We need a steering servo for our 1/16 scale radio-controlled cars, fitted in every car and sold online as a spare, about 300,000 a year. It's a cheap part and cost matters a lot, but returns eat the margin. It travels in a thin mailer, so it has to survive 1 m drops, shaft end included, and a 20 N tug on the lead. Owners press the horn on with a thumb, say 50 N. Cars run on dry ground and then sit in damp sheds. The servo sees dust and humid air but no water, and it mustn't seize after a wet winter.

The car is fixed. Its pocket clamps a plain body 28.1 mm long and 13.0 mm wide, with nothing sticking out at the sides. The shaft stands upright on the centreline, 7 mm from the lead end, and its tip is at most 34 mm above the pocket floor. The lead leaves through a slot 7 mm wide, 8 mm high and 4 mm deep. Our horn has 48 fine V teeth for a 5.9 mm shaft, needs 4.5 mm of length and takes a 2.5 mm thread-forming screw. Keep it under 17 g with the lead, which should be at least 120 mm long. Leave a flat spot for a 9 by 4 mm sticker.

The controller is already on the car's board, so the servo doesn't need one. It plugs into a five-way header at 1.25 mm pitch. Two ways drive it with up to 6 V in either direction and 0.6 A at most. The other three give a 3.3 V reference, good for 1 mA, and read back a voltage that follows the shaft angle. We want 0.15 N m at stall (1.5 kg on our 10 mm horn) and 60° in 0.13 s unloaded, both at 6 V. The car steers 45° each way; give us at least 75°, and don't let the shaft turn past what the board can read. The board cuts the drive in a stall, but a jammed wheel mustn't wreck the servo first.

## Design

**What the car asks for**

On a 10 mm horn, 0.15 N m is a 15 N push, applied near the shaft's tip. It is a stall figure; I take a third, 0.05 N m, as the working torque. 60° in 0.13 s is 77 rpm. The other load cases are 50 N down the shaft, 20 N on the lead, parcel drops and swelling in damp air.

**1. A motor that leaves a window for the ratio**

A brushed N20 motor (12 mm across, 10 mm over its flats, 15 mm long) is cheap and fits the width. At 6 V it gives 12,000 rpm free, and 1.9 mN m at stall for 0.5 A. With 65% gear efficiency, torque needs at least 0.15 / (0.0019 × 0.65) = 121:1. Speed allows at most 12,000 / 77 = 156:1. I aim between them.

**2. Motor upright beside the sensor**

The motor and a 10 mm potentiometer hang side by side under one gear deck: 12 + 10 = 22 mm in about 26 mm of inside length. With the motor lying down, the first stage would have to turn a corner, with a face gear that is sensitive to axial position. Upright, all four stages are plain spur gears.

**3. 132:1 in a 13 mm wide case**

The walls limit wheels to about 10.5 mm. If the later stages ran back and forth between the output axis and one pin, 7.2 mm apart, each would give about 2.2:1. Four stages would then reach 4.57 × 2.2³ = 49:1 and only 0.06 N m.

So I add a second pin, 6.0 mm from the first and above the motor:

- Motor to first gear: module 0.3, 7:32.
- First to second: module 0.25, 10:38.
- Second to third: module 0.3, 9:31.
- Third to output: module 0.45, 10:22.

That makes 132:1. Stall torque is 0.0019 × 132 × 0.65 = 0.163 N m, and free speed is 12,000 / 132 = 91 rpm.

The second pin stands on a bridge over the motor pinion. The bridge is open on one side so that the first gear can drop past it, and the second gear is cupped to clear it.

**4. Teeth for a stall and a damp shed**

The last mesh carries 0.163 / 0.00495 = 33 N. With a form factor of 0.33, root stress is 33 / (2.55 × 0.45 × 0.33) = 87 MPa. Damp glass-filled nylon holds about 110 MPa, so the output and second gears are PA6-GF30. The third gear between them is PBT-GF30, so that no grade runs against itself. The first gear is unfilled acetal: it turns at 2,600 rpm against brass, which glass fibres would wear, and in plain nylon its small pinion would be too weak when damp.

The wheels' tips are short in the last three meshes, and the teeth of every pair are together slightly thin, so that swollen gears still clear the round roots of the pinions.

**5. Pins held at both ends**

At stall the third gear puts 33 N and 18 N on the 1.2 mm pin. Seated at both ends, the pin sees about 61 N mm, or 61 / 0.17 = 360 MPa. Held only at the foot it would see about 1,700 MPa and work its plastic seat loose. Both pins therefore sit in blind seats in the middle case and the top cover. The press is a nominal 0.01 mm, because more could crack the filled plastic. Within tolerance a seat may come out slightly free; the blind ends then keep the pin in. It may also come out 0.05 mm tight, 4% of the long pin's diameter, and crack, so the band must be narrowed.

**6. Keeping the horn's push off the sensor**

The potentiometer's shaft enters a D-bore in the output gear, so the sensor reads the output itself. Its own bush is too loose to carry load. A tower on the deck guides the shaft in a 7 mm long bore with 0.04 mm of play, and the gear's hub stands on top. A thumb push of 50 N on about 7.3 mm² is 7 MPa, and three gussets tie the tower to the walls.

The top cover backs the 5.9 mm journal with 0.08 mm of play. In the worst horn position, tooth and link forces add: (33 × 1.35 + 16 × 7.65) / 4.4 = 38 N, or 5.9 MPa over 5.9 × 1.1 mm, where the bearing is shortest. A greased plain bearing takes that at a standstill, as filled PP holds about 80 MPa, so I buy no ball bearings; its wear in dust is to be tested.

**7. Stops inside the sensor's track**

The track covers 200°. A tab on the output gear meets two faces in the top cover at ±90°, which leaves 10° of track at each end. At stall the contact carries about 42 N on 1.5 mm², or 28 MPa.

**8. Three case pieces**

A shell split lengthwise would cut every bearing bore in half. Instead one middle piece holds the lower seats, tower and motor bore, and covers close it above and below. PP-GF30 is cheap, stiff and takes up almost no water, so the gear centres stay put. Walls are 0.9 to 1.0 mm. Four 1.4 × 22 mm screws run from below through the lower two pieces into the top cover. The top drops from 28.7 to 25.9 mm over the motor, where the train is lower, and has a shallow label recess there.

The motor's nose is pressed into the deck, four crush ribs grip its flats, and a ring on the bottom cover backs it. The potentiometer is pressed into a keyed pocket and held by one washer-head screw; two posts on the bottom cover back its far side.

**9. The lead**

Five bonded 0.8 mm wires pass through a TPU strain relief moulded onto them. Its inner flange, 5.8 mm square, catches the wall around a 5.0 × 2.0 mm notch: 20 N on about 17 mm² of flat face is 1.2 MPa. Black and red run along the floor to the motor's tags, which carry a 100 nF capacitor. White, yellow and brown rise to the sensor, with yellow on the wiper.

**Making, at 300,000 a year**

- Case pieces: injection moulded, each parted at a seam, with an edge gate at the motor end. Inside walls are drafted.
- Plastic gears: injection moulded, with three pin gates in dimples so that gate stubs stay off the running faces. Core pins for bores and seats are corrected after the first shots. The first gear's mould allows for acetal's greater shrinkage, about 2%.
- Motor pinion: brass, turned, drilled and hobbed.
- Strain relief: moulded over the ribbon, parted in the ribbon's plane.
- Bought: motor, potentiometer, ground pins, screws, capacitor, ribbon and plug.

**Assembly and service**

1. With the middle case upside down, press in the potentiometer and drive its screw.
2. Press the pinion onto the motor, solder on the capacitor, and press the motor in.
3. Turn the case upright. Press in both pins, then drop on the first, second and third gears.
4. Centre the sensor, press on the output gear, grease the train and press on the top cover.
5. Turn it over, solder the lead, seat its strain relief in the bottom cover and close.
6. Drive the four screws. Test travel, current, torque and noise.

The same four screws open it again, but it is meant to be replaced whole.

**Check against the brief**

- Stall torque 0.15 N m: not shown. 0.163 assumes 65% efficiency, and under 60% it falls short; the train must be measured, and may need a stronger motor.
- 60° in 0.13 s: open. 0.11 s leaves out the start from rest and the train's drag, which must be worked out.
- Current 0.6 A: met at stall, 0.5 A; not met in a reversal at full speed, which briefly asks for nearly 1 A and which the board must limit. The brief doesn't say that it can: does it cap the current, or could its program let the motor run down before reversing? Reference 1 mA: met, 3.3 V / 5 kΩ = 0.66 mA.
- Travel 75° each way, within the readable range: met, 90°.
- Body 28.1 × 13.0 mm: met at its widest seam. Height 34 mm: met, 33.7, or 33.9 when the shaft is lifted through its end play.
- Shaft position, horn teeth, screw and the header's ways and pitch: met. Which make is the header, and what is its pin order? The spline stands out 4.7 mm, of which 3.3 mm has full teeth and the rest is the lead-in cone; if the horn needs full teeth over all 4.5 mm, the cone must go. On a spline of just 4.5 mm the horn would sit level with the cover's ring and rub on it. With the extra 0.2 mm it clears the ring by as much. The first pin is 11.0 mm long, so that its pip can be sunk 0.2 mm into the boss and the horn's arm swings 0.3 mm above it; at its full height the pip would leave only 0.1 mm. The running clearance is to be tested.
- Lead slot: met; the relief is 5.8 mm wide and reaches 3.0 mm out. Lead 120 mm: met, about 137.
- Sticker: met, with 10.6 × 4.6 mm clear beside the pin's pip.
- Mass under 17 g: met by estimate, about 15 g.
- Horn push, lead pull and 1 m drops: to be tested.
- Surviving a stall: not proven, and still to be tested. The rotor's blow in a sudden jam and the motor's 3 W of heat must be calculated; how soon does the board cut the drive? Under steady load I estimate 48 MPa at the root of the first gear's small pinion. Damp nylon holds about 45 and would have no margin; unfilled acetal holds about 60 MPa in damp air, which leaves 60 / 48 = 1.25.
- Dust and damp storage: to be tested. A few gear sets at the edge of tolerance may run loud or tight, and the final test must sort them out. The tightest bores leave 0.04 − 0.04 = 0 mm of play on pins that can rust, so their band must move up before release.
- Cost: not costed; parts and moulds need quotes before release.

Four more weak spots stay open. With the motor held, the horn rocks by an estimated 3°; can the steering take that? There is no clutch, so a crash loads the teeth directly; the car needs a servo saver. The stops are not made for repeated hits at full speed, so the board must slow the shaft before them. Nothing is sealed, which suits dry ground only; if dust gets in, the shaft needs a seal.

The model that follows has nothing that limits the current in a reversal; the answer on reversing current is needed before the servo is first driven from the car's board.

design.py (build123d, millimetres) builds the pieces and their assembly, and ends with product, the parts list, where each made piece names the folder of its shop programs. Its other words: bodies: what moves as one, the first standing still; joins: how the copies of a body hold; joints: a tree, each at 0 in the pose drawn; stops: copies that meet at the end of a range; couples: gears, screws, belts and cables; cables: drawn only; order: each copy with the way it comes from, and how far; show: about six seconds of the product at work; yearly: how many are made in a year; spec: the ratings, loads, sizes and flows of such a product; drives: what moves each axis; tools: tool points with their payload; tolerances: datums, sizes and fits that matter, by piece. Part 1 of 2:

FILE: design.py
"""Five-wire steering servo of the 17 g class: a brushed motor, four spur stages and a potentiometer in a three-piece case.

x runs across the case, y along it from the cable end, z up from the underside.
The case pieces are drawn where they stand; gears and bought parts about their own axes.
"""

from math import atan, cos, hypot, pi, radians, sin, sqrt, tan
from typing import NamedTuple

from build123d import *


# Case, outside
LENGTH, WIDTH, CORNER_R = 28.1, 13.0, 0.4  # at the lower seam, where the case is widest
DRAFT = 0.5
LOWER_SEAM, UPPER_SEAM, SEAM_STEP = 6.2, 18.4, 0.1
LOW_DECK, HIGH_DECK, STEP_Y, DECK_CHAMFER = 25.9, 28.7, 14.0, 0.7
LEDGE_START_Y, LEDGE_END_Z = 18.4, 23.9  # the ledges beside the low deck fall toward the motor end
PLINTH_W, PLINTH_FOOT_Y, PLINTH_TOP_Y = 11.4, 27.1, 26.1
LABEL_W, LABEL_FROM_Y, LABEL_TO_Y, LABEL_DEPTH = 10.6, 18.7, 25.5, 0.35
BOSS_D, BOSS_TOP, BOSS_CHAMFER = 8.0, 28.8, 0.8
RING_D, RING_H, PAD_ROUND = 8.7, 0.3, 0.25
PIP_B_D, PIP_C_D, PIP_H, PIP_B_SUNK = 2.1, 1.4, 0.3, 0.2  # the pips close the seats of the gear pins; the first is sunk into its boss, clear of the horn
RELIEF_R, RELIEF_H = 1.5, 1.0  # corner reliefs round the screw heads

# Axes
A_Y, B_Y, C_Y = 7.0, 14.2, 20.2  # output; first and third gear; second gear
MOTOR_Y = 20.05
TRAVEL, STEERING, FULL_THROW = 90, 45, 80  # to each side of the centre: to the stop; in the car; on the test bench

# Case, inside
WALL, COVER_WALL, FLOOR = 1.0, 0.9, 0.9
LIP_H, LIP_INSET, LIP_PLAY, LIP_LEAD, UPPER_LIP_T = 0.7, 0.5, 0.05, 0.2, 0.6
DECK_UNDERSIDE, DECK_TOP = 17.0, 17.8  # the gear deck is sunk below the seam
LOW_CEILING, STOP_CEILING, TAB_CEILING, PLINTH_ROOM_L = 24.7, 27.0, 27.9, 9.0
SCREW_X, SCREW_INSET, COLUMN_R, PILOT_COLUMN_R = 4.7, 1.8, 1.6, 1.5
SCREW_CLEAR_D, SCREW_PILOT_D, SCREW_ROOM = 1.7, 1.2, 0.6
RIB, ROOM_CORNER_R, INNER_R, SMALL_LEAD = 0.8, 0.5, 0.3, 0.1
MOTOR_RIB_Y, MOTOR_RIB_D, MOTOR_RIB_L, RIB_LEAD_ANGLE, POT_RIB_H = 2.2, 1.2, 9.0, 20, 2.8
POST_X, POST_Y, POST_W, POST_T = 3.4, 5.2, 1.9, 1.1  # two posts of the bottom cover back the potentiometer
TOWER_D, GUSSET_REACH, GUSSET_TOP = 3.9, 5.0, 22.8  # lower bearing and thrust face of the output
SEAT_B_D, SEAT_B_TOP = 2.6, 18.8
BRIDGE_D, BRIDGE_UNDERSIDE, BRIDGE_TOP = 5.7, 19.05, 20.0  # carries pin C over the motor pinion
SEAT_C_D, SEAT_C_TOP, UPPER_SEAT_D, UPPER_SEAT_Z = 2.0, 20.55, 2.6, 24.15

# Fits
BORE_BAND, NOSE_BAND = [-0.04, 0.055], [-0.055, 0.055]  # the gear train's bores and seats, whose core pins are corrected after the first shots
AXIS_ZONE = 0.1  # the diameter within which the axes of the first mesh lie in the deck
RUNNING_PLAY = 0.04  # on the diameter: the gears on their pins, and the shaft that locates the output gear in the tower
JOURNAL_PLAY = 0.08  # on the diameter: the cover only backs the output against side loads, and has room for the nylon to swell
PIN_PRESS = 0.01  # on the diameter: the pins in their seats and the motor's nose in the deck; more would crack the filled plastic
UNIT_PRESS, UNIT_PLAY = 0.05, 0.05  # on each side of a bought unit: where ribs grip it; where it is only guided
END_PLAY = 0.2  # over each gear stack, which stands on its seat
MOTOR_BUSH_PLAY, POT_BUSH_PLAY, POT_END_PLAY = 0.03, 0.1, 0.2  # inside the bought units


class Teeth(NamedTuple):
    """Involute spur teeth. Shift, addendum and thicker, which shares the strength out between the gears of a pair, are in modules."""

    module: float
    count: int
    shift: float
    addendum: float
    thicker: float = 0.0

    @property
    def base_r(self):
        return self.module * self.count / 2 * cos(radians(PRESSURE_ANGLE))

    @property
    def tip_r(self):
        return self.module * (self.count / 2 + self.shift + self.addendum)

    @property
    def foot_r(self):
        """Where the flank ends and the round of the root begins."""
        return max(self.base_r, self.module * (self.count / 2 + self.shift - 1))

    @property
    def half_tooth(self):
        """Half the angle that a tooth takes up on the base circle."""
        pressure = radians(PRESSURE_ANGLE)
        return (pi / 2 + 2 * self.shift * tan(pressure) + self.thicker - BACKLASH) / self.count + tan(pressure) - pressure

    def roll(self, r):
        """The angle through which the involute has unwound at radius r."""
        return sqrt((r / self.base_r) ** 2 - 1)

    @property
    def root_r(self):
        """The bottom of the one arc that is tangent to both flanks of a gap."""
        foot = self.roll(self.foot_r)
        centre = foot + pi / self.count - self.half_tooth
        return self.base_r * (1 / cos(centre) - tan(centre) + foot)


# Gear train, 132:1. The wheels' tips are short, so that their corners clear the pinions' round roots when the nylon has swollen
PRESSURE_ANGLE, BACKLASH = 20, 0.03  # in modules, taken off each tooth; each pair together is thinner still, most of all where the first gear meshes
MOTOR_PINION, WHEEL_1 = Teeth(0.3, 7, 0.6, 0.8), Teeth(0.3, 32, -0.6, 1.0, -0.15)
PINION_1, WHEEL_2 = Teeth(0.25, 10, 0.4, 1.05, 0.1), Teeth(0.25, 38, -0.4, 0.85, -0.22)
PINION_2, WHEEL_3 = Teeth(0.3, 9, 0.4, 0.9, -0.1), Teeth(0.3, 31, -0.4, 0.9, 0.04)
PINION_3, OUTPUT_WHEEL = Teeth(0.45, 10, 0.35, 0.8, -0.15), Teeth(0.45, 22, -0.35, 0.9, 0.11)
STAGES = [(MOTOR_PINION, WHEEL_1), (PINION_1, WHEEL_2), (PINION_2, WHEEL_3), (PINION_3, OUTPUT_WHEEL)]
RATIO_1, RATIO_2, RATIO_3, RATIO_4 = (wheel.count / pinion.count for pinion, wheel in STAGES)
RATIO = RATIO_1 * RATIO_2 * RATIO_3 * RATIO_4
FACE_1, FACE_2, FACE_3 = 0.8, 1.3, 2.4
GEAR_CLEAR, CASE_CLEAR = 0.3, 0.25  # between wheels that pass over each other; between a wheel and the case
GEAR_1_HUB_D, GEAR_2_WEB, GEAR_2_CUP_D = 5.2, 0.8, 6.5  # the first gear's hub lies over its seat, the second gear's wheel over the bridge
GEAR_1_Z = DECK_TOP + CASE_CLEAR
GEAR_2_Z = BRIDGE_TOP + CASE_CLEAR + GEAR_2_WEB - FACE_2
GEAR_3_Z = GEAR_2_Z + FACE_2 + GEAR_CLEAR
OUTPUT_Z = GEAR_3_Z + FACE_3 + GEAR_CLEAR  # the top of the tower
GEAR_1_H = GEAR_3_Z - GEAR_1_Z  # the third gear stands on the first
GEAR_2_H, GEAR_3_H, OUTPUT_FACE = UPPER_SEAT_Z - END_PLAY - GEAR_2_Z, STOP_CEILING - END_PLAY - GEAR_3_Z, STOP_CEILING - END_PLAY - OUTPUT_Z
TOOTH_LEAD = 0.2  # the tooth ends of a pinion fall away from its thrust ring, and lead the next wheel in
GATES, DIMPLE_D, DIMPLE_DEPTH = 3, 0.8, 0.3  # a ring of dimples under each moulded gear takes the stubs of its gates
GEAR_1_GATE_R, GEAR_2_GATE_R, GEAR_3_GATE_R, OUTPUT_GATE_R = 2.1, 3.85, 2.8, 3.6
MOTOR_PINION_H = 1.1
PIN_B_D, PIN_B_L, PIN_B_Z = 1.2, 11.0, 17.4
PIN_C_D, PIN_C_L, PIN_C_Z = 1.0, 5.8, 19.35

# Output gear. The spline is a fine serration of 48 full V teeth, 5.9 across, for the car's own horn or servo saver
SPLINE_D, SPLINE_TEETH, SPLINE_TOP = 5.9, 48, 33.7  # the horn takes 4.5 of its length and clears the cover's ring
SPLINE_ROOT_D, SPLINE_LAND = 5.55, 0.05  # flanks at about 90 degrees
SPLINE_LEAD_L, SPLINE_END_D, SPLINE_ROUND = 1.4, 5.3, 0.5
HORN_PILOT_D, HORN_PILOT_DEPTH = 2.1, 5.2  # for a 2.5 mm thread-forming screw
OUTPUT_HUB_D, OUTPUT_RIM_D, OUTPUT_WEB = 3.8, 5.8, 1.4
TAB_W, TAB_REACH = 2.0, 5.1
D_BORE_PLAY, CRUSH_RIB_D, CRUSH_RIB_PITCH, CRUSH = 0.05, 0.4, 1.0, 0.1  # two ribs on the flat of the D-bore take up its play

# Motor, N20 size
MOTOR_D, MOTOR_FLATS, MOTOR_L, MOTOR_CAP_L, MOTOR_EDGE_R = 12.0, 10.0, 15.0, 1.6, 0.5
MOTOR_NOSE_D, MOTOR_NOSE_H, MOTOR_TAIL_D, MOTOR_TAIL_H = 4.0, 0.7, 5.0, 1.0
MOTOR_SHAFT_D, MOTOR_SHAFT_L, KNURL_D = 1.0, 1.9, 1.09  # the straight knurl is drawn plain, over its crests
MOTOR_HOLE_D, MOTOR_HOLE_PITCH = 1.6, 9.0  # the two M1.6 holes in its face stay empty
MOTOR_FRONT_T, MAGNET_BORE, ARMATURE_D, ARMATURE_L, ARMATURE_SLOT, COMMUTATOR_D = 0.8, 7.6, 7.2, 9.0, 1.0, 2.2
MOTOR_TAG_Y, TAG_W, TAG_T = 4.5, 1.0, 0.3
MOTOR_REAR = DECK_UNDERSIDE - MOTOR_L
MOTOR_RPM, MOTOR_STALL, EFFICIENCY = 12000, 0.0019, 0.65  # at 6 V; N m
FLOOR_WIRE_X, FLOOR_WIRE_Z = 4.1, 1.45  # where the wire to the far tag passes under the motor
CAPACITOR_SIZE, CAPACITOR_AT, CAPACITOR_R, LEAD_D, LEAD_PITCH = (3.6, 3.4, 2.0), (2.9, 11.6, 2.0), 0.8, 0.4, 2.5

# Potentiometer
POT_D, POT_H, POT_LUG_W, POT_LUG_L = 10.0, 3.6, 1.6, 1.0
POT_SHAFT_D, POT_SHAFT_FLAT, POT_FLAT_L, POT_SHAFT_TOP = 2.0, 0.5, 3.5, 27.4  # the flat enters the output gear before its teeth meet
POT_TAG_Y, POT_TAG_PITCH, POT_TAG_L = 2.2, 2.2, 2.4
POT_REAR = DECK_UNDERSIDE - POT_H
POT_SCREW_AT, POT_BOSS_D, POT_CLAMP = (3.3, 12.25), 2.8, 0.05  # the boss ends short, so that the screw's washer bears on the rim

# Thread-forming screws
SCREW_D, SCREW_PITCH, SCREW_POINT = 1.4, 0.45, 0.3
HEAD_D, HEAD_H, HEAD_R, RECESS_W, RECESS_DEPTH = 2.5, 0.8, 0.4, 0.3, 0.6
CASE_SCREW_L, POT_SCREW_L, POT_WASHER_D, WASHER_T = 22, 3, 4.0, 0.3

# Strain relief and ribbon
EXIT_Z, NOTCH_W, NOTCH_H, NOTCH_LEAD = 5.2, 5.0, 2.0, 0.4
NECK_W, NECK_H = 5.2, 2.3  # the notch squeezes the neck
FLANGE_W, FLANGE_H, FLANGE_T, FLANGE_R = 5.8, 3.3, 1.0, 0.4
ANCHOR_H, ANCHOR_T = 5.8, 1.6  # the inner flange, which fills the bay between two screw columns
NOSE_W, NOSE_H, NOSE_L, NOSE_R, NOSE_TAPER, NOSE_BLEND = 5.2, 2.5, 2.0, 0.6, 6, 0.2
WIRE_D, RIBBON_WEB = 0.8, 0.4
WIRE_COLOURS = ["#141416", "#e0282d", "#ececec", "#e09a22", "#4a2a28"]  # black, red, white, yellow, brown
# The ribbon's middle line from the strain relief to the plug: x, y, z, and its lean from upright
RIBBON = [
    (0.9, -9.4, 6.3, 55), (1.6, -14.8, 7.2, 25), (-0.6, -19.3, 6.7, 15), (-5.7, -22.5, 5.9, 5), (-12.2, -23.9, 5.7, 5),
    (-17.8, -22.4, 5.9, 10), (-19.9, -17.4, 5.5, 10), (-17.3, -11.1, 3.3, 5), (-10.7, -7.5, 2.1, 10), (-3.0, -6.5, 2.1, 5),
    (2.2, -8.0, 2.4, 5), (3.3, -12.3, 2.8, 0), (-1.0, -17.3, 2.6, -5), (-7.9, -21.4, 2.1, -15), (-15.7, -21.5, 1.9, -30),
    (-21.4, -16.4, 1.9, -25), (-24.4, -9.1, 2.5, -20), (-25.3, -1.4, 3.2, -20), (-25.7, 5.4, 3.6, -30),
]

# Plug: five ways of the 1.25 mm wire-to-board family (51021 type)
PLUG_PITCH, PLUG_W, PLUG_L, PLUG_T = 1.25, 6.8, 4.0, 2.2
PLUG_FLANGE_W, PLUG_FLANGE_T, PLUG_FLANGE_L = 8.0, 2.9, 0.6
PLUG_RAIL_W, PLUG_SLIT, PLUG_WINDOW_Z, PLUG_WINDOW_L = 0.6, 0.25, 2.3, 0.9
CONTACT_W, CONTACT_T, CONTACT_L, CONTACT_Z, CONTACT_GAP = 0.8, 1.3, 3.2, 0.3, 0.3
PLUG_PLANE = Plane(Location((-29.5, 12.7, 4.05), (-74, -31, -107)))

ABOVE = (Align.CENTER, Align.CENTER, Align.MIN)
BELOW = (Align.CENTER, Align.CENTER, Align.MAX)
FLIP = (180, 0, 0)
FLANK_STEPS = 6
SCREW_PLACES = [(x, y) for y in (SCREW_INSET, LENGTH - SCREW_INSET) for x in (-SCREW_X, SCREW_X)]
WAYS = [2, 1, 0, -1, -2]  # places of the five wires across the ribbon, black first


def level(z):
    return Plane.XY.offset(z)


def across(y):
    """A plane across the case, which looks toward the cable end."""
    return Plane.XZ.offset(-y)


def lean(height):
    """How far a drafted wall moves in over that height."""
    return abs(height) * tan(radians(DRAFT))


def case_outline(z, inset=0.0):
    """The case's outline at height z, or a line that far inside it."""
    inset += lean(z - LOWER_SEAM)
    with BuildSketch(level(z)) as outline:
        with Locations((0, LENGTH / 2)):
            RectangleRounded(WIDTH - 2 * inset, LENGTH - 2 * inset, CORNER_R)
    return outline.sketch


def corners(radius):
    """The four corners of the case, each reaching that far past its screw."""
    with BuildSketch() as squares:
        for x, y in SCREW_PLACES:
            with Locations((x + (WIDTH if x > 0 else -WIDTH) / 4, y + (WIDTH if y > A_Y else -WIDTH) / 4)):
                RectangleRounded(WIDTH / 2 + 2 * radius, WIDTH / 2 + 2 * radius, radius)
    return squares.sketch


def room_outline(z, wall, column_r=COLUMN_R):
    """The room inside the walls at height z, between the four screw columns."""
    inset = wall + lean(z - LOWER_SEAM)
    with BuildSketch(level(z)) as room:
        with Locations((0, LENGTH / 2)):
            Rectangle(WIDTH - 2 * inset, LENGTH - 2 * inset)
        add(corners(column_r), mode=Mode.SUBTRACT)
    return room.sketch


def drafted_room(mouth, end, wall, column_r=COLUMN_R):
    """The room from its mouth to its closed end, with draft and rounded inside corners."""
    with BuildPart() as room:
        extrude(room_outline(mouth, wall, column_r), end - mouth, taper=DRAFT)
        uprights = [e for e in room.edges() if abs(e.center().Z - (mouth + end) / 2) < INNER_R]
        at_walls = [e for e in uprights if abs(e.center().X) > SCREW_X + INNER_R or abs(e.center().Y - LENGTH / 2) > LENGTH / 2 - SCREW_INSET + INNER_R]
        fillet(at_walls, ROOM_CORNER_R)
        fillet(room.edges().group_by(Axis.Z)[-1 if end > mouth else 0], INNER_R)
    return room.part


def rebate(z):
    """The step in a rim that takes the lip of the piece below."""
    with BuildPart() as step:
        extrude(case_outline(z, LIP_INSET - LIP_PLAY), LIP_H)
    return step.part


def lip(z):
    """The spigot that locates the piece above, with its lead-in."""
    with BuildPart() as spigot:
        extrude(case_outline(z, LIP_INSET), LIP_H)
        chamfer(spigot.edges().group_by(Axis.Z)[-1], LIP_LEAD)
    return spigot.part


def drafted_pin(d, height):
    """A round post or hole of diameter d at its foot that narrows as it rises."""
    with BuildPart() as pin:
        Cone(d / 2, d / 2 - lean(height), height, align=ABOVE)
    return pin.part


def pin_hole(d, depth, lead=LIP_LEAD):
    """A hole with a lead-in at its mouth, which lies at the origin; it runs up."""
    with BuildPart() as hole:
        Cylinder(d / 2, depth, align=ABOVE)
        Cone(d / 2 + lead, d / 2, lead, align=ABOVE)
    return hole.part


def make_bottom_cover():
    rim = LOWER_SEAM + LIP_H
    with BuildPart() as cover:
        extrude(case_outline(LOWER_SEAM, SEAM_STEP), -LOWER_SEAM, taper=DRAFT)
        add(lip(LOWER_SEAM))
        with BuildPart(mode=Mode.SUBTRACT):
            add(drafted_room(rim, FLOOR, WALL))
            # A step over each corner relief keeps the floor's thickness
            extrude(corners(RELIEF_R + RIB), RELIEF_H + FLOOR, mode=Mode.SUBTRACT)
        extrude(corners(RELIEF_R), RELIEF_H, mode=Mode.SUBTRACT)
        # Ring that centres the motor's tail and bears on its end cap
        ring_h = MOTOR_REAR - FLOOR
        with Locations((0, MOTOR_Y, FLOOR)):
            Cylinder(MOTOR_TAIL_D / 2 + UNIT_PLAY + RIB, ring_h, align=ABOVE)
        with Locations(Location((0, MOTOR_Y, MOTOR_REAR), FLIP)):
            add(pin_hole(MOTOR_TAIL_D + 2 * UNIT_PLAY, ring_h, INNER_R), mode=Mode.SUBTRACT)
        # A post on each side wall bears on the potentiometer's back, across from its screw; above the rim it stands clear of the middle case
        with BuildPart():
            with BuildSketch(level(FLOOR)):
                with Locations((POST_X, POST_Y)):
                    Rectangle(WIDTH / 2 - LIP_INSET - LIP_LEAD - POST_X, POST_T, align=(Align.MIN, Align.CENTER))
            extrude(amount=POT_REAR - FLOOR, taper=DRAFT)
            with BuildSketch(across(POST_Y)):
                edge = POST_X + POST_W
                Polygon((edge, rim), (WIDTH, rim), (WIDTH, POT_REAR), (edge - INNER_R, POT_REAR), align=None)
            extrude(amount=POST_T, both=True, mode=Mode.SUBTRACT)
            mirror(about=Plane.YZ)
        # Notch for the strain relief, flared through the lip to lead its neck in
        with BuildSketch(Plane.XZ):
            side, sill = NOTCH_W / 2, EXIT_Z - NOTCH_H / 2
            Polygon((0, sill), (side, sill), (side, LOWER_SEAM), (side + NOTCH_LEAD, rim), (0, rim), align=None)
            mirror(about=Plane.YZ)
        extrude(amount=-WALL - ROOM_CORNER_R, mode=Mode.SUBTRACT)
        with Locations(*[(x, y, RELIEF_H) for x, y in SCREW_PLACES]):
            add(drafted_pin(SCREW_CLEAR_D, rim - RELIEF_H), mode=Mode.SUBTRACT)
    return cover.part


def make_middle_case():
    mouth = LOWER_SEAM + LIP_H
    with BuildPart() as case:
        extrude(case_outline(LOWER_SEAM), UPPER_SEAM - LOWER_SEAM, taper=DRAFT)
        chamfer(case.edges().group_by(Axis.Z)[-1], SEAM_STEP)
        # Upper lip with a pad at each screw, and the sunken gear deck inside it
        add(lip(UPPER_SEAM))
        extrude(room_outline(DECK_TOP, LIP_INSET + UPPER_LIP_T), UPPER_SEAM + LIP_H - DECK_TOP, mode=Mode.SUBTRACT)
        add(rebate(LOWER_SEAM), mode=Mode.SUBTRACT)
        add(drafted_room(mouth, DECK_UNDERSIDE, WALL), mode=Mode.SUBTRACT)
        # Tongue that closes the cable notch, so that the whole wall bears on the strain relief's neck
        with Locations((0, WALL + lean(LIP_H), LOWER_SEAM)):
            Box(NOTCH_W - 2 * LIP_PLAY, WALL - LIP_LEAD, LIP_H, align=(Align.CENTER, Align.MAX, Align.MIN))
        # Four half-round crush ribs grip the motor's flats and take its torque; their lower ends lead it in
        with BuildPart():
            with Locations(Location((0, MOTOR_Y, DECK_UNDERSIDE), FLIP)):
                with GridLocations(MOTOR_FLATS - 2 * UNIT_PRESS + MOTOR_RIB_D, 2 * MOTOR_RIB_Y, 2, 2):
                    add(drafted_pin(MOTOR_RIB_D, MOTOR_RIB_L))
            with BuildSketch(level(DECK_UNDERSIDE - MOTOR_RIB_L)):
                with Locations((0, MOTOR_Y)):
                    Rectangle(WIDTH - 2 * WALL, MOTOR_D)
            extrude(amount=2 * WALL, taper=RIB_LEAD_ANGLE, mode=Mode.SUBTRACT)
        # Potentiometer pocket, a press fit: a cross wall with a keyway, three ribs and a boss for the screw
        with BuildPart():
            with BuildSketch(level(DECK_UNDERSIDE)):
                with Locations((0, A_Y + POT_D / 2 + SMALL_LEAD)):
                    Rectangle(WIDTH - WALL, WALL)
                    Rectangle(POT_LUG_W + 2 * UNIT_PLAY, WALL, mode=Mode.SUBTRACT)
                with Locations((0, A_Y)):
                    Rectangle(WIDTH - WALL, RIB)
                with Locations((0, WALL / 2)):
                    Rectangle(RIB, A_Y, align=(Align.CENTER, Align.MIN))
            extrude(amount=-POT_RIB_H)
            with Locations((*POT_SCREW_AT, POT_REAR + POT_CLAMP)):
                Cylinder(POT_BOSS_D / 2, POT_H - POT_CLAMP, align=ABOVE)
                add(pin_hole(SCREW_PILOT_D, POT_SCREW_L - POT_CLAMP + SCREW_ROOM, SMALL_LEAD), mode=Mode.SUBTRACT)
            with Locations((0, A_Y, DECK_UNDERSIDE - POT_RIB_H)):
                add(pin_hole(POT_D - 2 * UNIT_PRESS, POT_RIB_H, LIP_LEAD), mode=Mode.SUBTRACT)
                Cylinder(POT_D / 2 - UNIT_PRESS + LIP_LEAD, POT_H, align=BELOW, mode=Mode.SUBTRACT)
        # Tower: the output gear stands on it, and its long bore keeps side loads off the potentiometer. Three gussets tie it to the walls
        with BuildPart():
            with BuildSketch(level(DECK_TOP)):
                with Locations((0, A_Y)):
                    Rectangle(WIDTH - 2 * WALL, WALL)
                    Rectangle(WALL, A_Y - WALL, align=(Align.CENTER, Align.MAX))
            extrude(amount=GUSSET_TOP - DECK_TOP, taper=DRAFT)
            with BuildSketch(across(A_Y)):
                lip_top = UPPER_SEAM + LIP_H
                Polygon((GUSSET_REACH, lip_top), (WIDTH, lip_top), (WIDTH, GUSSET_TOP), (TOWER_D / 2 - INNER_R, GUSSET_TOP), align=None)
            revolve(axis=Axis((0, A_Y, 0), (0, 0, 1)), mode=Mode.SUBTRACT)
        with Locations((0, A_Y, DECK_TOP)):
            add(drafted_pin(TOWER_D, OUTPUT_Z - DECK_TOP))
        with Locations((0, A_Y, DECK_UNDERSIDE)):
            add(pin_hole(POT_SHAFT_D + RUNNING_PLAY, OUTPUT_Z - DECK_UNDERSIDE, INNER_R), mode=Mode.SUBTRACT)
        # Bridge over the motor pinion, open toward the first gear, which drops past it. The motor's nose is pressed into its bore
        with BuildSketch(level(DECK_TOP)):
            with Locations((0, MOTOR_Y)):
                Circle(BRIDGE_D / 2)
            with Locations((0, B_Y)):
                Circle(WHEEL_1.tip_r + CASE_CLEAR, mode=Mode.SUBTRACT)
        extrude(amount=BRIDGE_TOP - DECK_TOP)
        with Locations((0, MOTOR_Y, DECK_UNDERSIDE)):
            add(pin_hole(MOTOR_NOSE_D - PIN_PRESS, BRIDGE_UNDERSIDE - DECK_UNDERSIDE, LIP_LEAD), mode=Mode.SUBTRACT)
        # Blind seats into which the two gear pins are pressed; their tops are the gears' thrust faces
        with Locations((0, C_Y, BRIDGE_UNDERSIDE)):
            Cylinder(SEAT_C_D / 2, SEAT_C_TOP - BRIDGE_UNDERSIDE, align=ABOVE)
        with Locations((0, B_Y, DECK_TOP)):
            Cylinder(SEAT_B_D / 2, SEAT_B_TOP - DECK_TOP, align=ABOVE)
        for y, d, top, floor in ((B_Y, PIN_B_D, SEAT_B_TOP, PIN_B_Z), (C_Y, PIN_C_D, SEAT_C_TOP, PIN_C_Z)):
            with Locations(Location((0, y, top), FLIP)):
                add(pin_hole(d - PIN_PRESS, top - floor, SMALL_LEAD), mode=Mode.SUBTRACT)
        # Screw holes, cored from both ends
        half_hole = drafted_pin(SCREW_CLEAR_D, (UPPER_SEAM - LOWER_SEAM) / 2)
        for z, turn in ((mouth, 0), (UPPER_SEAM + LIP_H, 180)):
            with Locations(*[Location((x, y, z), (turn, 0, 0)) for x, y in SCREW_PLACES]):
                add(half_hole, mode=Mode.SUBTRACT)
    return case.part


def top_cover_skin():
    """The top cover as one solid body."""
    with BuildPart() as skin:
        # High deck, chamfered all round
        extrude(case_outline(UPPER_SEAM), HIGH_DECK - UPPER_SEAM, taper=DRAFT)
        with BuildSketch(Plane.YZ):
            Polygon((STEP_Y, LOW_DECK), (LEDGE_START_Y, LOW_DECK), (LENGTH, LEDGE_END_Z), (LENGTH, SPLINE_TOP),
                    (STEP_Y - lean(SPLINE_TOP - LOW_DECK), SPLINE_TOP), align=None)
        extrude(amount=WIDTH, both=True, mode=Mode.SUBTRACT)
        with BuildSketch(level(HIGH_DECK - DECK_CHAMFER)):
            with Locations((0, STEP_Y / 2)):
                Rectangle(2 * WIDTH, 2 * STEP_Y)
        extrude(amount=DECK_CHAMFER, mode=Mode.SUBTRACT)
        extrude(skin.faces().sort_by(Axis.Z)[-1], DECK_CHAMFER, taper=45)
        # Low deck: a plinth with a bevelled end and the label recess
        with BuildSketch(Plane.YZ):
            Polygon((LEDGE_START_Y, LEDGE_END_Z), (PLINTH_FOOT_Y, LEDGE_END_Z), (PLINTH_TOP_Y, LOW_DECK), (LEDGE_START_Y, LOW_DECK), align=None)
        extrude(amount=PLINTH_W / 2, both=True)
        with Locations((0, (LABEL_FROM_Y + LABEL_TO_Y) / 2, LOW_DECK)):
            Box(LABEL_W, LABEL_TO_Y - LABEL_FROM_Y, LABEL_DEPTH, align=BELOW, mode=Mode.SUBTRACT)
        # Boss over the last pinion, ring round the shaft, and the pips over the pins
        with BuildPart() as boss:
            with Locations((0, B_Y, LOW_DECK)):
                add(drafted_pin(BOSS_D, BOSS_TOP - LOW_DECK))
            chamfer(boss.edges().group_by(Axis.Z)[-1], BOSS_CHAMFER)
        for y, d, foot, height in ((A_Y, RING_D, HIGH_DECK, RING_H), (B_Y, PIP_B_D, BOSS_TOP - PIP_B_SUNK, PIP_H), (C_Y, PIP_C_D, LOW_DECK - LABEL_DEPTH, PIP_H)):
            with BuildPart() as pad:
                with Locations((0, y, foot)):
                    Cylinder(d / 2, height, align=ABOVE)
                fillet(pad.edges().group_by(Axis.Z)[-1], PAD_ROUND)
    return skin.part


def make_top_cover():
    mouth = UPPER_SEAM + LIP_H
    with BuildPart() as cover:
        add(top_cover_skin())
        add(rebate(UPPER_SEAM), mode=Mode.SUBTRACT)
        # The gear room. The step in its ceiling beside the shaft is the stop for the output gear's tab
        with BuildPart(mode=Mode.SUBTRACT):
            add(drafted_room(mouth, TAB_CEILING, COVER_WALL, PILOT_COLUMN_R))
            stop_y, step_y = A_Y + TAB_W / 2, STEP_Y - COVER_WALL
            with BuildSketch(Plane.YZ):
                Polygon((0, mouth), (LENGTH, mouth), (LENGTH, LEDGE_END_Z - WALL), (LABEL_FROM_Y + WALL, LOW_CEILING), (step_y, LOW_CEILING),
                        (step_y, STOP_CEILING), (stop_y, STOP_CEILING), (stop_y, TAB_CEILING), (0, TAB_CEILING), align=None)
            extrude(amount=WIDTH, both=True, mode=Mode.INTERSECT)
            with BuildSketch(level(mouth)):
                with Locations((0, C_Y)):
                    RectangleRounded(PLINTH_W - 2 * COVER_WALL, PLINTH_ROOM_L, ROOM_CORNER_R)
            extrude(amount=LOW_CEILING - mouth, taper=DRAFT)
            with Locations((0, B_Y, LOW_CEILING)):
                add(drafted_pin(BOSS_D - 2 * COVER_WALL, STOP_CEILING - LOW_CEILING))
        with Locations((0, C_Y, UPPER_SEAT_Z)):
            Cylinder(UPPER_SEAT_D / 2, LOW_CEILING - UPPER_SEAT_Z, align=ABOVE)
        # Plain bearing of the output, seats that grip the gear pins, pilots of the case screws
        with Locations((0, A_Y, STOP_CEILING)):
            add(pin_hole(SPLINE_D + JOURNAL_PLAY, HIGH_DECK + RING_H - STOP_CEILING, LIP_LEAD), mode=Mode.SUBTRACT)
        for y, d, foot, top in ((B_Y, PIN_B_D, STOP_CEILING, PIN_B_Z + PIN_B_L), (C_Y, PIN_C_D, UPPER_SEAT_Z, PIN_C_Z + PIN_C_L)):
            with Locations((0, y, foot)):
                add(pin_hole(d - PIN_PRESS, top + UNIT_PLAY - foot, SMALL_LEAD), mode=Mode.SUBTRACT)
        for x, y in SCREW_PLACES:
            cored_to = (TAB_CEILING if y < A_Y else RELIEF_H + CASE_SCREW_L + SCREW_ROOM) - mouth
            with Locations((x, y, mouth)):
                add(drafted_pin(SCREW_PILOT_D, cored_to), mode=Mode.SUBTRACT)
                Cone(SCREW_CLEAR_D / 2, SCREW_PILOT_D / 2 - SMALL_LEAD, SCREW_PITCH, align=ABOVE, mode=Mode.SUBTRACT)
    return cover.part


def gear_outline(teeth, z, tooth_at=None, gap_at=None):
    """The outline of a spur gear at height z, with a tooth or a gap in the given direction."""
    step, foot, tip = 360 / teeth.count, teeth.roll(teeth.foot_r), teeth.roll(teeth.tip_r)

    def flank(roll, middle, side):
        r, angle = teeth.base_r * hypot(1, roll), radians(middle) + side * (teeth.half_tooth - roll + atan(roll))
        return r * cos(angle), r * sin(angle)

    first = gap_at + step / 2 if tooth_at is None else tooth_at
    involute = [foot + (tip - foot) * sqrt(k / FLANK_STEPS) for k in range(FLANK_STEPS + 1)]
    with BuildSketch(level(z)) as outline:
        with BuildLine():
            for k in range(teeth.count):
                middle = first + k * step
                for side in (-1, 1):
                    Spline(*[flank(roll, middle, side) for roll in involute])
                RadiusArc(flank(tip, middle, -1), flank(tip, middle, 1), -teeth.tip_r)
                root = Vector(teeth.root_r, 0).rotate(Axis.Z, middle + step / 2)
                ThreePointArc(flank(foot, middle, 1), root, flank(foot, middle + step, -1))
        make_face()
    return outline.sketch


def moulded_pinion(teeth, foot, top, tooth_at):
    """A pinion that ends in a plain thrust ring, from which its teeth fall away."""
    ring_r, past_r = teeth.root_r - UNIT_PLAY, teeth.tip_r + UNIT_PLAY
    with BuildPart() as pinion:
        extrude(gear_outline(teeth, foot, tooth_at=tooth_at), top - foot)
        with BuildSketch(Plane.XZ):
            Polygon((ring_r, top), (past_r, top - TOOTH_LEAD), (past_r, top), align=None)
        revolve(axis=Axis.Z, mode=Mode.SUBTRACT)
    return pinion.part


def gate_places(radius):
    return [Vector(0, radius).rotate(Axis.Z, 360 * k / GATES) for k in range(GATES)]


def gate_dimples(radius):
    with BuildPart() as dimples:
        with Locations(*gate_places(radius)):
            Cone(DIMPLE_D / 2, DIMPLE_D / 2 - UNIT_PLAY, DIMPLE_DEPTH, align=ABOVE)
    return dimples.part


def make_motor_pinion():
    with BuildPart() as pinion:
        extrude(gear_outline(MOTOR_PINION, 0, tooth_at=0), MOTOR_PINION_H)
        add(pin_hole(MOTOR_SHAFT_D, MOTOR_PINION_H, SMALL_LEAD), mode=Mode.SUBTRACT)
    return pinion.part


def make_first_gear():
    hub_top, thrust = GEAR_2_Z - GEAR_CLEAR - GEAR_1_Z, SEAT_B_TOP - GEAR_1_Z
    with BuildPart() as gear:
        extrude(gear_outline(WHEEL_1, 0, gap_at=90), FACE_1)
        Cylinder(GEAR_1_HUB_D / 2, hub_top, align=ABOVE)
        fillet(gear.edges().filter_by_position(Axis.Z, FACE_1 - END_PLAY, FACE_1 + END_PLAY).sort_by(SortBy.LENGTH)[-1], INNER_R)
        add(moulded_pinion(PINION_1, hub_top, GEAR_1_H, 90))
        # The hub is hollow over the pin's seat, and stands on its top
        Cylinder(SEAT_B_D / 2 + LIP_LEAD, thrust, align=ABOVE, mode=Mode.SUBTRACT)
        with Locations((0, 0, thrust)):
            add(pin_hole(PIN_B_D + RUNNING_PLAY, GEAR_1_H - thrust, SMALL_LEAD), mode=Mode.SUBTRACT)
        add(gate_dimples(GEAR_1_GATE_R), mode=Mode.SUBTRACT)
    return gear.part


def make_second_gear():
    web, thrust = FACE_2 - GEAR_2_WEB, SEAT_C_TOP - GEAR_2_Z
    with BuildPart() as gear:
        extrude(gear_outline(WHEEL_2, 0, gap_at=-90), FACE_2)
        add(moulded_pinion(PINION_2, FACE_2, GEAR_2_H, -90))
        # The wheel is cupped over the bridge, and stands on the pin's seat
        Cylinder(GEAR_2_CUP_D / 2, web, align=ABOVE, mode=Mode.SUBTRACT)
        with Locations((0, 0, web)):
            Cone(SEAT_C_D / 2 + INNER_R, SEAT_C_D / 2 + SMALL_LEAD, thrust - web, align=ABOVE, mode=Mode.SUBTRACT)
        with Locations((0, 0, thrust)):
            add(pin_hole(PIN_C_D + RUNNING_PLAY, GEAR_2_H - thrust, SMALL_LEAD), mode=Mode.SUBTRACT)
        add(gate_dimples(GEAR_2_GATE_R), mode=Mode.SUBTRACT)
    return gear.part


def make_third_gear():
    with BuildPart() as gear:
        extrude(gear_outline(WHEEL_3, 0, gap_at=90), FACE_3)
        add(moulded_pinion(PINION_3, FACE_3, GEAR_3_H, -90))
        add(pin_hole(PIN_B_D + RUNNING_PLAY, GEAR_3_H, SMALL_LEAD), mode=Mode.SUBTRACT)
        add(gate_dimples(GEAR_3_GATE_R), mode=Mode.SUBTRACT)
    return gear.part


def d_bore(depth):
    """The bore for the potentiometer's flatted shaft, less its crush ribs, which taper to lead the shaft in."""
    flat = POT_SHAFT_FLAT + UNIT_PLAY
    with BuildPart() as bore:
        # All play lies on the side of the flat, so that the ribs push the shaft onto the gear's axis
        with Locations((0, D_BORE_PLAY / 2)):
            add(pin_hole(POT_SHAFT_D + D_BORE_PLAY, depth, SMALL_LEAD))
        with Locations((0, flat)):
            Box(2 * POT_SHAFT_D, POT_SHAFT_D, depth, align=(Align.CENTER, Align.MIN, Align.MIN), mode=Mode.SUBTRACT)
        with Locations((0, POT_SHAFT_FLAT - CRUSH + CRUSH_RIB_D / 2, LIP_H)):
            with GridLocations(CRUSH_RIB_PITCH, 0, 2, 1):
                Cylinder(CRUSH_RIB_D / 2, depth, align=ABOVE, mode=Mode.SUBTRACT)
                Cone(SMALL_LEAD / 4, CRUSH_RIB_D / 2, LIP_H, align=BELOW, mode=Mode.SUBTRACT)
    return bore.part


def make_output_gear():
    top, spline_z = SPLINE_TOP - OUTPUT_Z, HIGH_DECK + RING_H - OUTPUT_Z
    with BuildPart() as gear:
        # Journal and spline, which ends in a rounded cone that leads the horn on
        with BuildSketch(Plane.XZ) as shaft:
            Polygon((0, OUTPUT_FACE), (SPLINE_D / 2, OUTPUT_FACE), (SPLINE_D / 2, top - SPLINE_LEAD_L), (SPLINE_END_D / 2, top), (0, top), align=None)
            fillet(shaft.vertices().group_by(Axis.Y)[-1].sort_by(Axis.X)[-1], SPLINE_ROUND)
        revolve(axis=Axis.Z)
        with BuildSketch(level(spline_z)):
            with PolarLocations(SPLINE_ROOT_D / 2, SPLINE_TEETH):
                depth, groove = (SPLINE_D - SPLINE_ROOT_D) / 2, pi * SPLINE_D / SPLINE_TEETH - SPLINE_LAND
                Polygon((0, 0), (2 * depth, -groove), (2 * depth, groove), align=None)
        extrude(amount=top - spline_z, mode=Mode.SUBTRACT)
        # Wheel, and the stop tab, which rises from among teeth that never come into mesh
        extrude(gear_outline(OUTPUT_WHEEL, 0, gap_at=90), OUTPUT_FACE)
        with BuildSketch():
            Rectangle(TAB_W, TAB_REACH, align=(Align.CENTER, Align.MAX))
            Circle(TAB_REACH, mode=Mode.INTERSECT)
        extrude(amount=TAB_CEILING - END_PLAY - OUTPUT_Z)
        # The wheel is cored from below, round the hub that stands on the tower
        with BuildPart(mode=Mode.SUBTRACT) as coring:
            Cylinder(OUTPUT_RIM_D / 2, OUTPUT_FACE - OUTPUT_WEB, align=ABOVE)
            Cylinder(OUTPUT_HUB_D / 2, OUTPUT_FACE - OUTPUT_WEB, align=ABOVE, mode=Mode.SUBTRACT)
            fillet(coring.edges().group_by(Axis.Z)[-1], INNER_R)
        add(gate_dimples(OUTPUT_GATE_R), mode=Mode.SUBTRACT)
        # Bore for the potentiometer's shaft, which stops short of its end. Pilot for the horn's screw
        add(d_bore(POT_SHAFT_TOP + LIP_LEAD - OUTPUT_Z), mode=Mode.SUBTRACT)
        with Locations(Location((0, 0, top), FLIP)):
            add(pin_hole(HORN_PILOT_D, HORN_PILOT_DEPTH, INNER_R), mode=Mode.SUBTRACT)
    return gear.part


def ribbon(half_length):
    """A straight stretch of the five bonded wires, along y."""
    with BuildPart() as stretch:
        with BuildSketch(across(0)):
            with GridLocations(WIRE_D, 0, len(WAYS), 1):
                Circle(WIRE_D / 2)
            Rectangle((len(WAYS) - 1) * WIRE_D, RIBBON_WEB)
        extrude(amount=half_length, both=True)
    return stretch.part


def make_strain_relief():
    """Moulded onto the ribbon, to whose PVC it bonds. The ribbon runs along y; y = 0 is the case's outer face."""
    with BuildPart() as relief:
        # Outer flange and nose
        with Locations((0, -UNIT_PLAY - FLANGE_T / 2)):
            Box(FLANGE_W, FLANGE_T, FLANGE_H)
        fillet(relief.edges(), FLANGE_R)
        with BuildPart() as nose:
            with BuildSketch(across(-FLANGE_T / 2)):
                RectangleRounded(NOSE_W, NOSE_H, NOSE_R)
            extrude(amount=NOSE_L + FLANGE_T / 2, taper=NOSE_TAPER)
            fillet(nose.edges().group_by(Axis.Y)[0], LIP_LEAD)
        fillet(relief.edges(Select.NEW), NOSE_BLEND)
        # Neck and inner flange, which catch the case's wall
        with Locations((0, WALL / 2)):
            Box(NECK_W, WALL + FLANGE_T, NECK_H)
        with BuildPart() as anchor:
            with Locations((0, WALL + UNIT_PLAY + ANCHOR_T / 2)):
                Box(FLANGE_W, ANCHOR_T, ANCHOR_H)
            fillet(anchor.edges(), INNER_R)
        add(ribbon(WALL + ANCHOR_T + NOSE_L), mode=Mode.SUBTRACT)
    return relief.part


def motor_section(z):
    with BuildSketch(level(z)) as section:
        Circle(MOTOR_D / 2)
        Rectangle(MOTOR_FLATS, MOTOR_D + 1, mode=Mode.INTERSECT)
    return section.sketch


def make_motor_can():
    """The can with its magnets and front bush; the front face lies at z = 0."""
    with BuildPart() as can:
        extrude(motor_section(0), MOTOR_CAP_L - MOTOR_L)
        fillet(can.edges().group_by(Axis.Z)[-1], MOTOR_EDGE_R)
        Cylinder(MOTOR_NOSE_D / 2, MOTOR_NOSE_H, align=ABOVE)
        Hole((MOTOR_SHAFT_D + MOTOR_BUSH_PLAY) / 2)
        with GridLocations(0, MOTOR_HOLE_PITCH, 1, 2):
            Cylinder(MOTOR_HOLE_D / 2, MOTOR_FRONT_T - SMALL_LEAD, align=BELOW, mode=Mode.SUBTRACT)
        with Locations((0, 0, -MOTOR_FRONT_T)):
            Cylinder(MAGNET_BORE / 2, MOTOR_L, align=BELOW, mode=Mode.SUBTRACT)
    return can.part


def make_motor_end_cap():
    with BuildPart() as cap:
        extrude(motor_section(-MOTOR_L), MOTOR_CAP_L)
        with Locations((0, 0, -MOTOR_L)):
            Cylinder(MOTOR_TAIL_D / 2, MOTOR_TAIL_H, align=BELOW)
            with GridLocations(0, 2 * MOTOR_TAG_Y, 1, 2):
                Box(TAG_W, TAG_T, MOTOR_TAIL_H, align=BELOW)
            Cylinder((MOTOR_SHAFT_D + MOTOR_BUSH_PLAY) / 2, MOTOR_CAP_L, align=ABOVE, mode=Mode.SUBTRACT)
    return cap.part


def make_motor_rotor():
    """Shaft with a straight knurl under the pinion, wound three-pole armature and commutator."""
    with BuildPart() as rotor:
        with Locations((0, 0, MOTOR_SHAFT_L)):
            Cylinder(MOTOR_SHAFT_D / 2, MOTOR_SHAFT_L + MOTOR_L - UNIT_PLAY, align=BELOW)
        chamfer(rotor.edges().filter_by(GeomType.CIRCLE), SMALL_LEAD)
        with Locations((0, 0, MOTOR_SHAFT_L - MOTOR_PINION_H)):
            Cylinder(KNURL_D / 2, MOTOR_PINION_H - SMALL_LEAD, align=ABOVE)
        with Locations((0, 0, -MOTOR_FRONT_T - UNIT_PLAY)):
            Cylinder(COMMUTATOR_D / 2, MOTOR_L - MOTOR_CAP_L - MOTOR_FRONT_T - 2 * UNIT_PLAY, align=BELOW)
        with BuildSketch(level(-2 * MOTOR_FRONT_T)):
            Circle(ARMATURE_D / 2)
            with PolarLocations(ARMATURE_D / 2, 3):
                SlotOverall(ARMATURE_D / 2, ARMATURE_SLOT, mode=Mode.SUBTRACT)
        extrude(amount=-ARMATURE_L)
    return rotor.part

def make_capacitor():
    """Drawn about the motor's axis and the case's underside, with its leads bent to the motor's tags."""
    x, y, z = CAPACITOR_AT[0], CAPACITOR_AT[1] - MOTOR_Y, CAPACITOR_AT[2]
    with BuildPart() as capacitor:
        with Locations((x, y, z)):
            Box(*CAPACITOR_SIZE)
        fillet(capacitor.edges(), CAPACITOR_R)
        for lead_x, tag_y in ((x - LEAD_PITCH / 2, -MOTOR_TAG_Y), (x + LEAD_PITCH / 2, MOTOR_TAG_Y)):
            with BuildLine(level(FLOOR_WIRE_Z)) as lead:
                FilletPolyline((lead_x, y), (lead_x, tag_y), (TAG_W / 2, tag_y), radius=lead_x - TAG_W / 2 - LIP_LEAD)
            with BuildSketch(Plane((lead_x, y, FLOOR_WIRE_Z), z_dir=(0, 1, 0))):
                Circle(LEAD_D / 2)
            sweep(path=lead.line)
    return capacitor.part


def make_potentiometer():
    """The front face lies at z = 0."""
    with BuildPart() as pot:
        Cylinder(POT_D / 2, POT_H, align=BELOW)
        chamfer(pot.edges().group_by(Axis.Z)[-1], SMALL_LEAD)
        with Locations((0, POT_D / 2, -INNER_R)):
            Box(POT_LUG_W, 2 * POT_LUG_L, POT_H - INNER_R, align=BELOW)
        with Locations((0, POT_TAG_Y, -POT_H)):
            with GridLocations(POT_TAG_PITCH, 0, 3, 1):
                Box(TAG_W, TAG_T, POT_TAG_L, align=BELOW)
        Cylinder((POT_SHAFT_D + POT_BUSH_PLAY) / 2, POT_H - WALL, align=BELOW, mode=Mode.SUBTRACT)
    return pot.part


def make_potentiometer_shaft():
    top = POT_SHAFT_TOP - DECK_UNDERSIDE
    with BuildPart() as shaft:
        with Locations((0, 0, top)):
            Cylinder(POT_SHAFT_D / 2, top + POT_H - WALL - POT_END_PLAY, align=BELOW)
        chamfer(shaft.edges().group_by(Axis.Z)[-1], LIP_LEAD)
        with Locations((0, POT_SHAFT_FLAT + POT_SHAFT_D / 2, top)):
            Box(POT_SHAFT_D, POT_SHAFT_D, POT_FLAT_L, align=BELOW, mode=Mode.SUBTRACT)
    return shaft.part


def gear_pin(d, length):
    with BuildPart() as pin:
        Cylinder(d / 2, length, align=ABOVE)
        chamfer(pin.edges().filter_by(GeomType.CIRCLE), SMALL_LEAD)
    return pin.part


def make_long_pin():
    return gear_pin(PIN_B_D, PIN_B_L)


def make_short_pin():
    return gear_pin(PIN_C_D, PIN_C_L)


def pan_head_screw(length, washer_d=None):
    """Cross-recessed; the head stands on z = 0 and the shank points down."""
    with BuildPart() as screw:
        Cylinder(HEAD_D / 2, HEAD_H, align=ABOVE)
        fillet(screw.edges().group_by(Axis.Z)[-1], HEAD_R)
        if washer_d:
            Cylinder(washer_d / 2, WASHER_T, align=ABOVE)
        Cylinder(SCREW_D / 2, length, align=BELOW)
        chamfer(screw.edges().group_by(Axis.Z)[0], SCREW_POINT)
        for plane in (Plane.XZ, Plane.YZ):
            with BuildSketch(plane):
                Polygon((-RECESS_W, HEAD_H - RECESS_DEPTH), (RECESS_W, HEAD_H - RECESS_DEPTH), (SCREW_D / 2, HEAD_H), (-SCREW_D / 2, HEAD_H), align=None)
            extrude(amount=RECESS_W / 2, both=True, mode=Mode.SUBTRACT)
    return screw.part


def make_case_screw():
    return pan_head_screw(CASE_SCREW_L)


def make_potentiometer_screw():
    return pan_head_screw(POT_SCREW_L, POT_WASHER_D)


def make_plug_housing():
    """The wires enter at z = 0 and the row runs along x; the latch tongues are on the -y side."""
    with BuildPart() as plug:
        Box(PLUG_FLANGE_W, PLUG_FLANGE_T, PLUG_FLANGE_L, align=ABOVE)
        fillet(plug.edges().filter_by(Axis.Z), INNER_R)
        Box(PLUG_W, PLUG_T, PLUG_L, align=ABOVE)
        chamfer(plug.edges().group_by(Axis.Z)[-1], LIP_LEAD)
        # Keying rails at both ends of the row
        with Locations((0, PLUG_T / 2)):
            with GridLocations(PLUG_W - PLUG_RAIL_W, 0, 2, 1):
                Box(PLUG_RAIL_W, PLUG_FLANGE_T - PLUG_T, PLUG_L - LIP_LEAD, align=ABOVE)
        # Slits between the tongues
        with Locations((0, -PLUG_T / 2, PLUG_FLANGE_L)):
            with GridLocations(PLUG_PITCH, 0, len(WAYS) + 1, 1):
                Box(PLUG_SLIT, 2 * PLUG_SLIT, PLUG_WINDOW_Z - PLUG_FLANGE_L, align=ABOVE, mode=Mode.SUBTRACT)
        # Five cavities, each with the window in which its contact latches and an entry for the header's pin
        with GridLocations(PLUG_PITCH, 0, len(WAYS), 1):
            Box(CONTACT_W + 2 * UNIT_PLAY, CONTACT_T, CONTACT_Z + CONTACT_L, align=ABOVE, mode=Mode.SUBTRACT)
            with Locations((0, -PLUG_T / 2, PLUG_WINDOW_Z)):
                Box(CONTACT_W + 2 * UNIT_PLAY, PLUG_T, PLUG_WINDOW_L, align=ABOVE, mode=Mode.SUBTRACT)
            with Locations((0, PLUG_T / 2, PLUG_L)):
                Box(2 * PLUG_SLIT, PLUG_T + PLUG_SLIT, PLUG_WINDOW_L, align=BELOW, mode=Mode.SUBTRACT)
    return plug.part


def make_plug_contact():
    """A crimp barrel, a fork for the header's pin, and two lances that catch behind the tongue."""
    prong = (CONTACT_W - CONTACT_GAP) / 2
    with BuildPart() as contact:
        with Locations((0, 0, CONTACT_Z)):
            Box(CONTACT_W, CONTACT_T, CONTACT_L, align=ABOVE)
        with Locations((0, 0, CONTACT_Z + CONTACT_L)):
            Box(CONTACT_GAP, CONTACT_T, CONTACT_L / 2, align=BELOW, mode=Mode.SUBTRACT)
        with Locations((0, -CONTACT_T / 2, PLUG_WINDOW_Z)):
            with GridLocations(CONTACT_W - prong, 0, 2, 1):
                Box(prong, PLUG_T - CONTACT_T - 2 * UNIT_PLAY, PLUG_WINDOW_L - LIP_LEAD, align=ABOVE)
    return contact.part


def inner_run(way):
    """A wire from its terminal to the strain relief's nose: points with directions, running outward."""
    x, out = -way * WIRE_D, (0, -1, 0)
    through_relief = [((x, WALL + ANCHOR_T + INNER_R, EXIT_Z), out), ((x, -FLANGE_T - NOSE_L - INNER_R, EXIT_Z), out)]
    if way == 2:  # black: round the motor's tail to the far tag
        r = FLOOR_WIRE_X - TAG_W / 2
        bend = [((-TAG_W / 2 - r * sin(a), MOTOR_Y + MOTOR_TAG_Y - r * (1 - cos(a)), FLOOR_WIRE_Z), (-cos(a), -sin(a), 0)) for a in (0, pi / 4, pi / 2)]
        return bend + [((-FLOOR_WIRE_X, STEP_Y - WALL, FLOOR_WIRE_Z), out)] + through_relief
    if way == 1:  # red: to the near tag
        return [((0, y, FLOOR_WIRE_Z), out) for y in (MOTOR_Y - MOTOR_TAG_Y - TAG_T / 2, STEP_Y - WALL)] + through_relief
    # white, yellow (wiper) and brown: to the potentiometer's tags
    return [(((-way - 1) * POT_TAG_PITCH, A_Y + POT_TAG_Y, POT_REAR - POT_TAG_L), (0, 0, -1))] + through_relief


def outer_run(way):
    """The same wire along the loop and into its contact, where the ribbon is split and spreads."""
    line = [Vector(0, -FLANGE_T - NOSE_L, EXIT_Z), *[Vector(row[:3]) for row in RIBBON], PLUG_PLANE.origin]
    points = []
    for before, here, after, row in zip(line, line[1:], line[2:], RIBBON):
        along = (after - before).normalized()
        side = along.cross(Vector(0, 0, 1)).normalized()
        spread = side.cross(along) * cos(radians(row[3])) + side * sin(radians(row[3]))
        points.append((tuple(here + spread * way * WIRE_D), tuple(along)))
    return points + [(tuple(PLUG_PLANE.from_local_coords((way * PLUG_PITCH, 0, CONTACT_Z))), tuple(PLUG_PLANE.z_dir))]


MOTOR = f"brushed DC motor N20, 6 V, {MOTOR_RPM} rpm, {1000 * MOTOR_STALL:.1f} mN m and 0.5 A at stall, knurled shaft"
POTENTIOMETER = "servo potentiometer 10 mm, 5k linear, 200 deg, D shaft 2"
PLUG = "crimp plug, 5 ways, 1.25 mm pitch, 1 A, with socket contacts"
CASE = {"material": "PP-GF30", "finish": "#2b2c2f plastic"}
MOTOR_COPIES = ["Motor can-1", "Motor end cap-1", "Motor rotor-1"]
PINS = ["Long pin-1", "Short pin-1"]
CONTACTS = [f"Plug contact-{k + 1}" for k in range(len(WAYS))]
UP, DOWN = [0, 0, 1], [0, 0, -1]


def forming_thread(length):
    return [{"male": True, "d": SCREW_D, "pitch": -SCREW_PITCH, "from": [0, 0, 0], "to": [0, 0, -length]}]


def banded_bore(y, z, band=BORE_BAND, **more):
    """An upright bore on the piece's middle plane, given by a point on its axis."""
    return {"at": [0, y, z], "size": band, **more}


product = {
    "name": "Five-wire steering servo, 17 g class",
    "yearly": 300000,
    "pieces": {
        "Bottom cover": {"folder": "bottom_cover", **CASE},
        "Middle case": {"folder": "middle_case", **CASE},
        "Top cover": {"folder": "top_cover", **CASE},
        # Natural, undyed grades; no grade meshes with itself
        "Output gear": {"folder": "output_gear", "material": "PA6-GF30", "finish": "#e2e4cc plastic"},
        "Third gear": {"folder": "third_gear", "material": "PBT-GF30", "finish": "#d6d3bd plastic"},
        "Second gear": {"folder": "second_gear", "material": "PA6-GF30", "finish": "#e2e4cc plastic"},
        "First gear": {"folder": "first_gear", "material": "POM", "finish": "#f0f0ea plastic"},
        "Motor pinion": {"folder": "motor_pinion", "material": "brass C360", "finish": "brass"},
        "Strain relief": {"folder": "strain_relief", "material": "TPU", "finish": "black rubber"},
        # Each bought unit is drawn in a few pieces of one material each; its magnets, windings, track and tinned brass tags are part of them
        "Motor can": {"bought": MOTOR, "material": "steel, nickel plated", "finish": "nickel", "grams": 3.1},
        "Motor end cap": {"bought": MOTOR, "material": "PA6", "finish": "black plastic", "grams": 0.3},
        "Motor rotor": {"bought": MOTOR, "material": "steel", "finish": "copper", "grams": 1.7},
        "Capacitor": {"bought": "ceramic capacitor 100 nF 50 V, radial leads", "material": "ceramic", "finish": "#d9a13a plastic", "grams": 0.1},
        "Potentiometer": {"bought": POTENTIOMETER, "material": "PBT-GF30", "finish": "black plastic", "grams": 1.1},
        "Potentiometer shaft": {"bought": POTENTIOMETER, "material": "brass", "finish": "brass", "grams": 0.3},
        "Long pin": {"bought": f"hardened and ground steel pin {PIN_B_D} x {PIN_B_L}", "material": "bearing steel 100Cr6", "finish": "steel", "grams": 0.1},
        "Short pin": {"bought": f"hardened and ground steel pin {PIN_C_D} x {PIN_C_L}", "material": "bearing steel 100Cr6", "finish": "steel", "grams": 0.03},
        "Case screw": {"bought": f"thread-forming screw {SCREW_D} x {CASE_SCREW_L}, pan head, cross recess PH00", "material": "steel",
                       "finish": "nickel", "grams": 0.28, "threads": forming_thread(CASE_SCREW_L)},
        "Potentiometer screw": {"bought": f"thread-forming screw {SCREW_D} x {POT_SCREW_L}, washer head, cross recess PH00", "material": "steel",
                                "finish": "nickel", "grams": 0.08, "threads": forming_thread(POT_SCREW_L)},
        "Plug housing": {"bought": PLUG, "material": "PA6", "finish": "white plastic", "grams": 0.07},
        "Plug contact": {"bought": PLUG, "material": "phosphor bronze", "finish": "tin", "grams": 0.015},
    },
    "tolerances": {
        "Middle case": {"features": [banded_bore(A_Y, GEAR_3_Z), banded_bore(B_Y, GEAR_1_Z, position=AXIS_ZONE), banded_bore(C_Y, BRIDGE_TOP),
                                     banded_bore(MOTOR_Y, DECK_UNDERSIDE + MOTOR_NOSE_H, NOSE_BAND, position=AXIS_ZONE)]},
        "Top cover": {"features": [banded_bore(B_Y, TAB_CEILING), banded_bore(C_Y, LOW_CEILING)]},
        "First gear": {"features": [banded_bore(0, GEAR_1_H / 2)]},
        "Second gear": {"features": [banded_bore(0, GEAR_2_H / 2)]},
        "Third gear": {"features": [banded_bore(0, GEAR_3_H / 2)]},
    },
    "bodies": {
        "case": ["Middle case-1"],
        "output": ["Output gear-1", "Potentiometer shaft-1"],
        "third gear": ["Third gear-1"],
        "second gear": ["Second gear-1"],
        "first gear": ["First gear-1"],
        "rotor": ["Motor rotor-1", "Motor pinion-1"],
    },
    "joins": [
        ["Motor pinion-1", "Motor rotor-1", "press"],  # onto the knurl
        ["Output gear-1", "Potentiometer shaft-1", "press"],  # the flat drives; only the two crush ribs are tight
        *[[pin, case, "press"] for pin in PINS for case in ("Middle case-1", "Top cover-1")],
        ["Motor can-1", "Middle case-1", "press"],  # by its nose and between the four crush ribs
        ["Potentiometer-1", "Middle case-1", "press"],  # between the ribs of its pocket
        ["Capacitor-1", "Motor end cap-1", "solder"],  # to the two metal tags, which are drawn as part of the cap
    ],
    # All bearings are plain, and run in a grease that is not drawn
    "joints": [
        # From stop to stop, inside the track's 200 degrees; the car steers with about half of it
        {"name": "output", "type": "hinge", "on": "case", "moves": "output", "at": [0, A_Y, HIGH_DECK], "axis": UP, "range": [-TRAVEL, TRAVEL]},
        {"name": "third gear", "type": "hinge", "on": "case", "moves": "third gear", "at": [0, B_Y, GEAR_3_Z], "axis": UP},
        {"name": "second gear", "type": "hinge", "on": "case", "moves": "second gear", "at": [0, C_Y, GEAR_2_Z], "axis": UP},
        {"name": "first gear", "type": "hinge", "on": "case", "moves": "first gear", "at": [0, B_Y, GEAR_1_Z], "axis": UP},
        {"name": "rotor", "type": "hinge", "on": "case", "moves": "rotor", "at": [0, MOTOR_Y, DECK_UNDERSIDE], "axis": UP},
    ],
    "stops": [{"joint": "output", "at": end, "between": ["Output gear-1", "Top cover-1"]} for end in (-TRAVEL, TRAVEL)],
    "couples": [
        {"follows": "third gear", "drive": "output", "ratio": -RATIO_4, "between": ["Third gear-1", "Output gear-1"]},
        {"follows": "second gear", "drive": "third gear", "ratio": -RATIO_3, "between": ["Second gear-1", "Third gear-1"]},
        {"follows": "first gear", "drive": "second gear", "ratio": -RATIO_2, "between": ["First gear-1", "Second gear-1"]},
        {"follows": "rotor", "drive": "first gear", "ratio": -RATIO_1, "between": ["Motor pinion-1", "First gear-1"]},
    ],
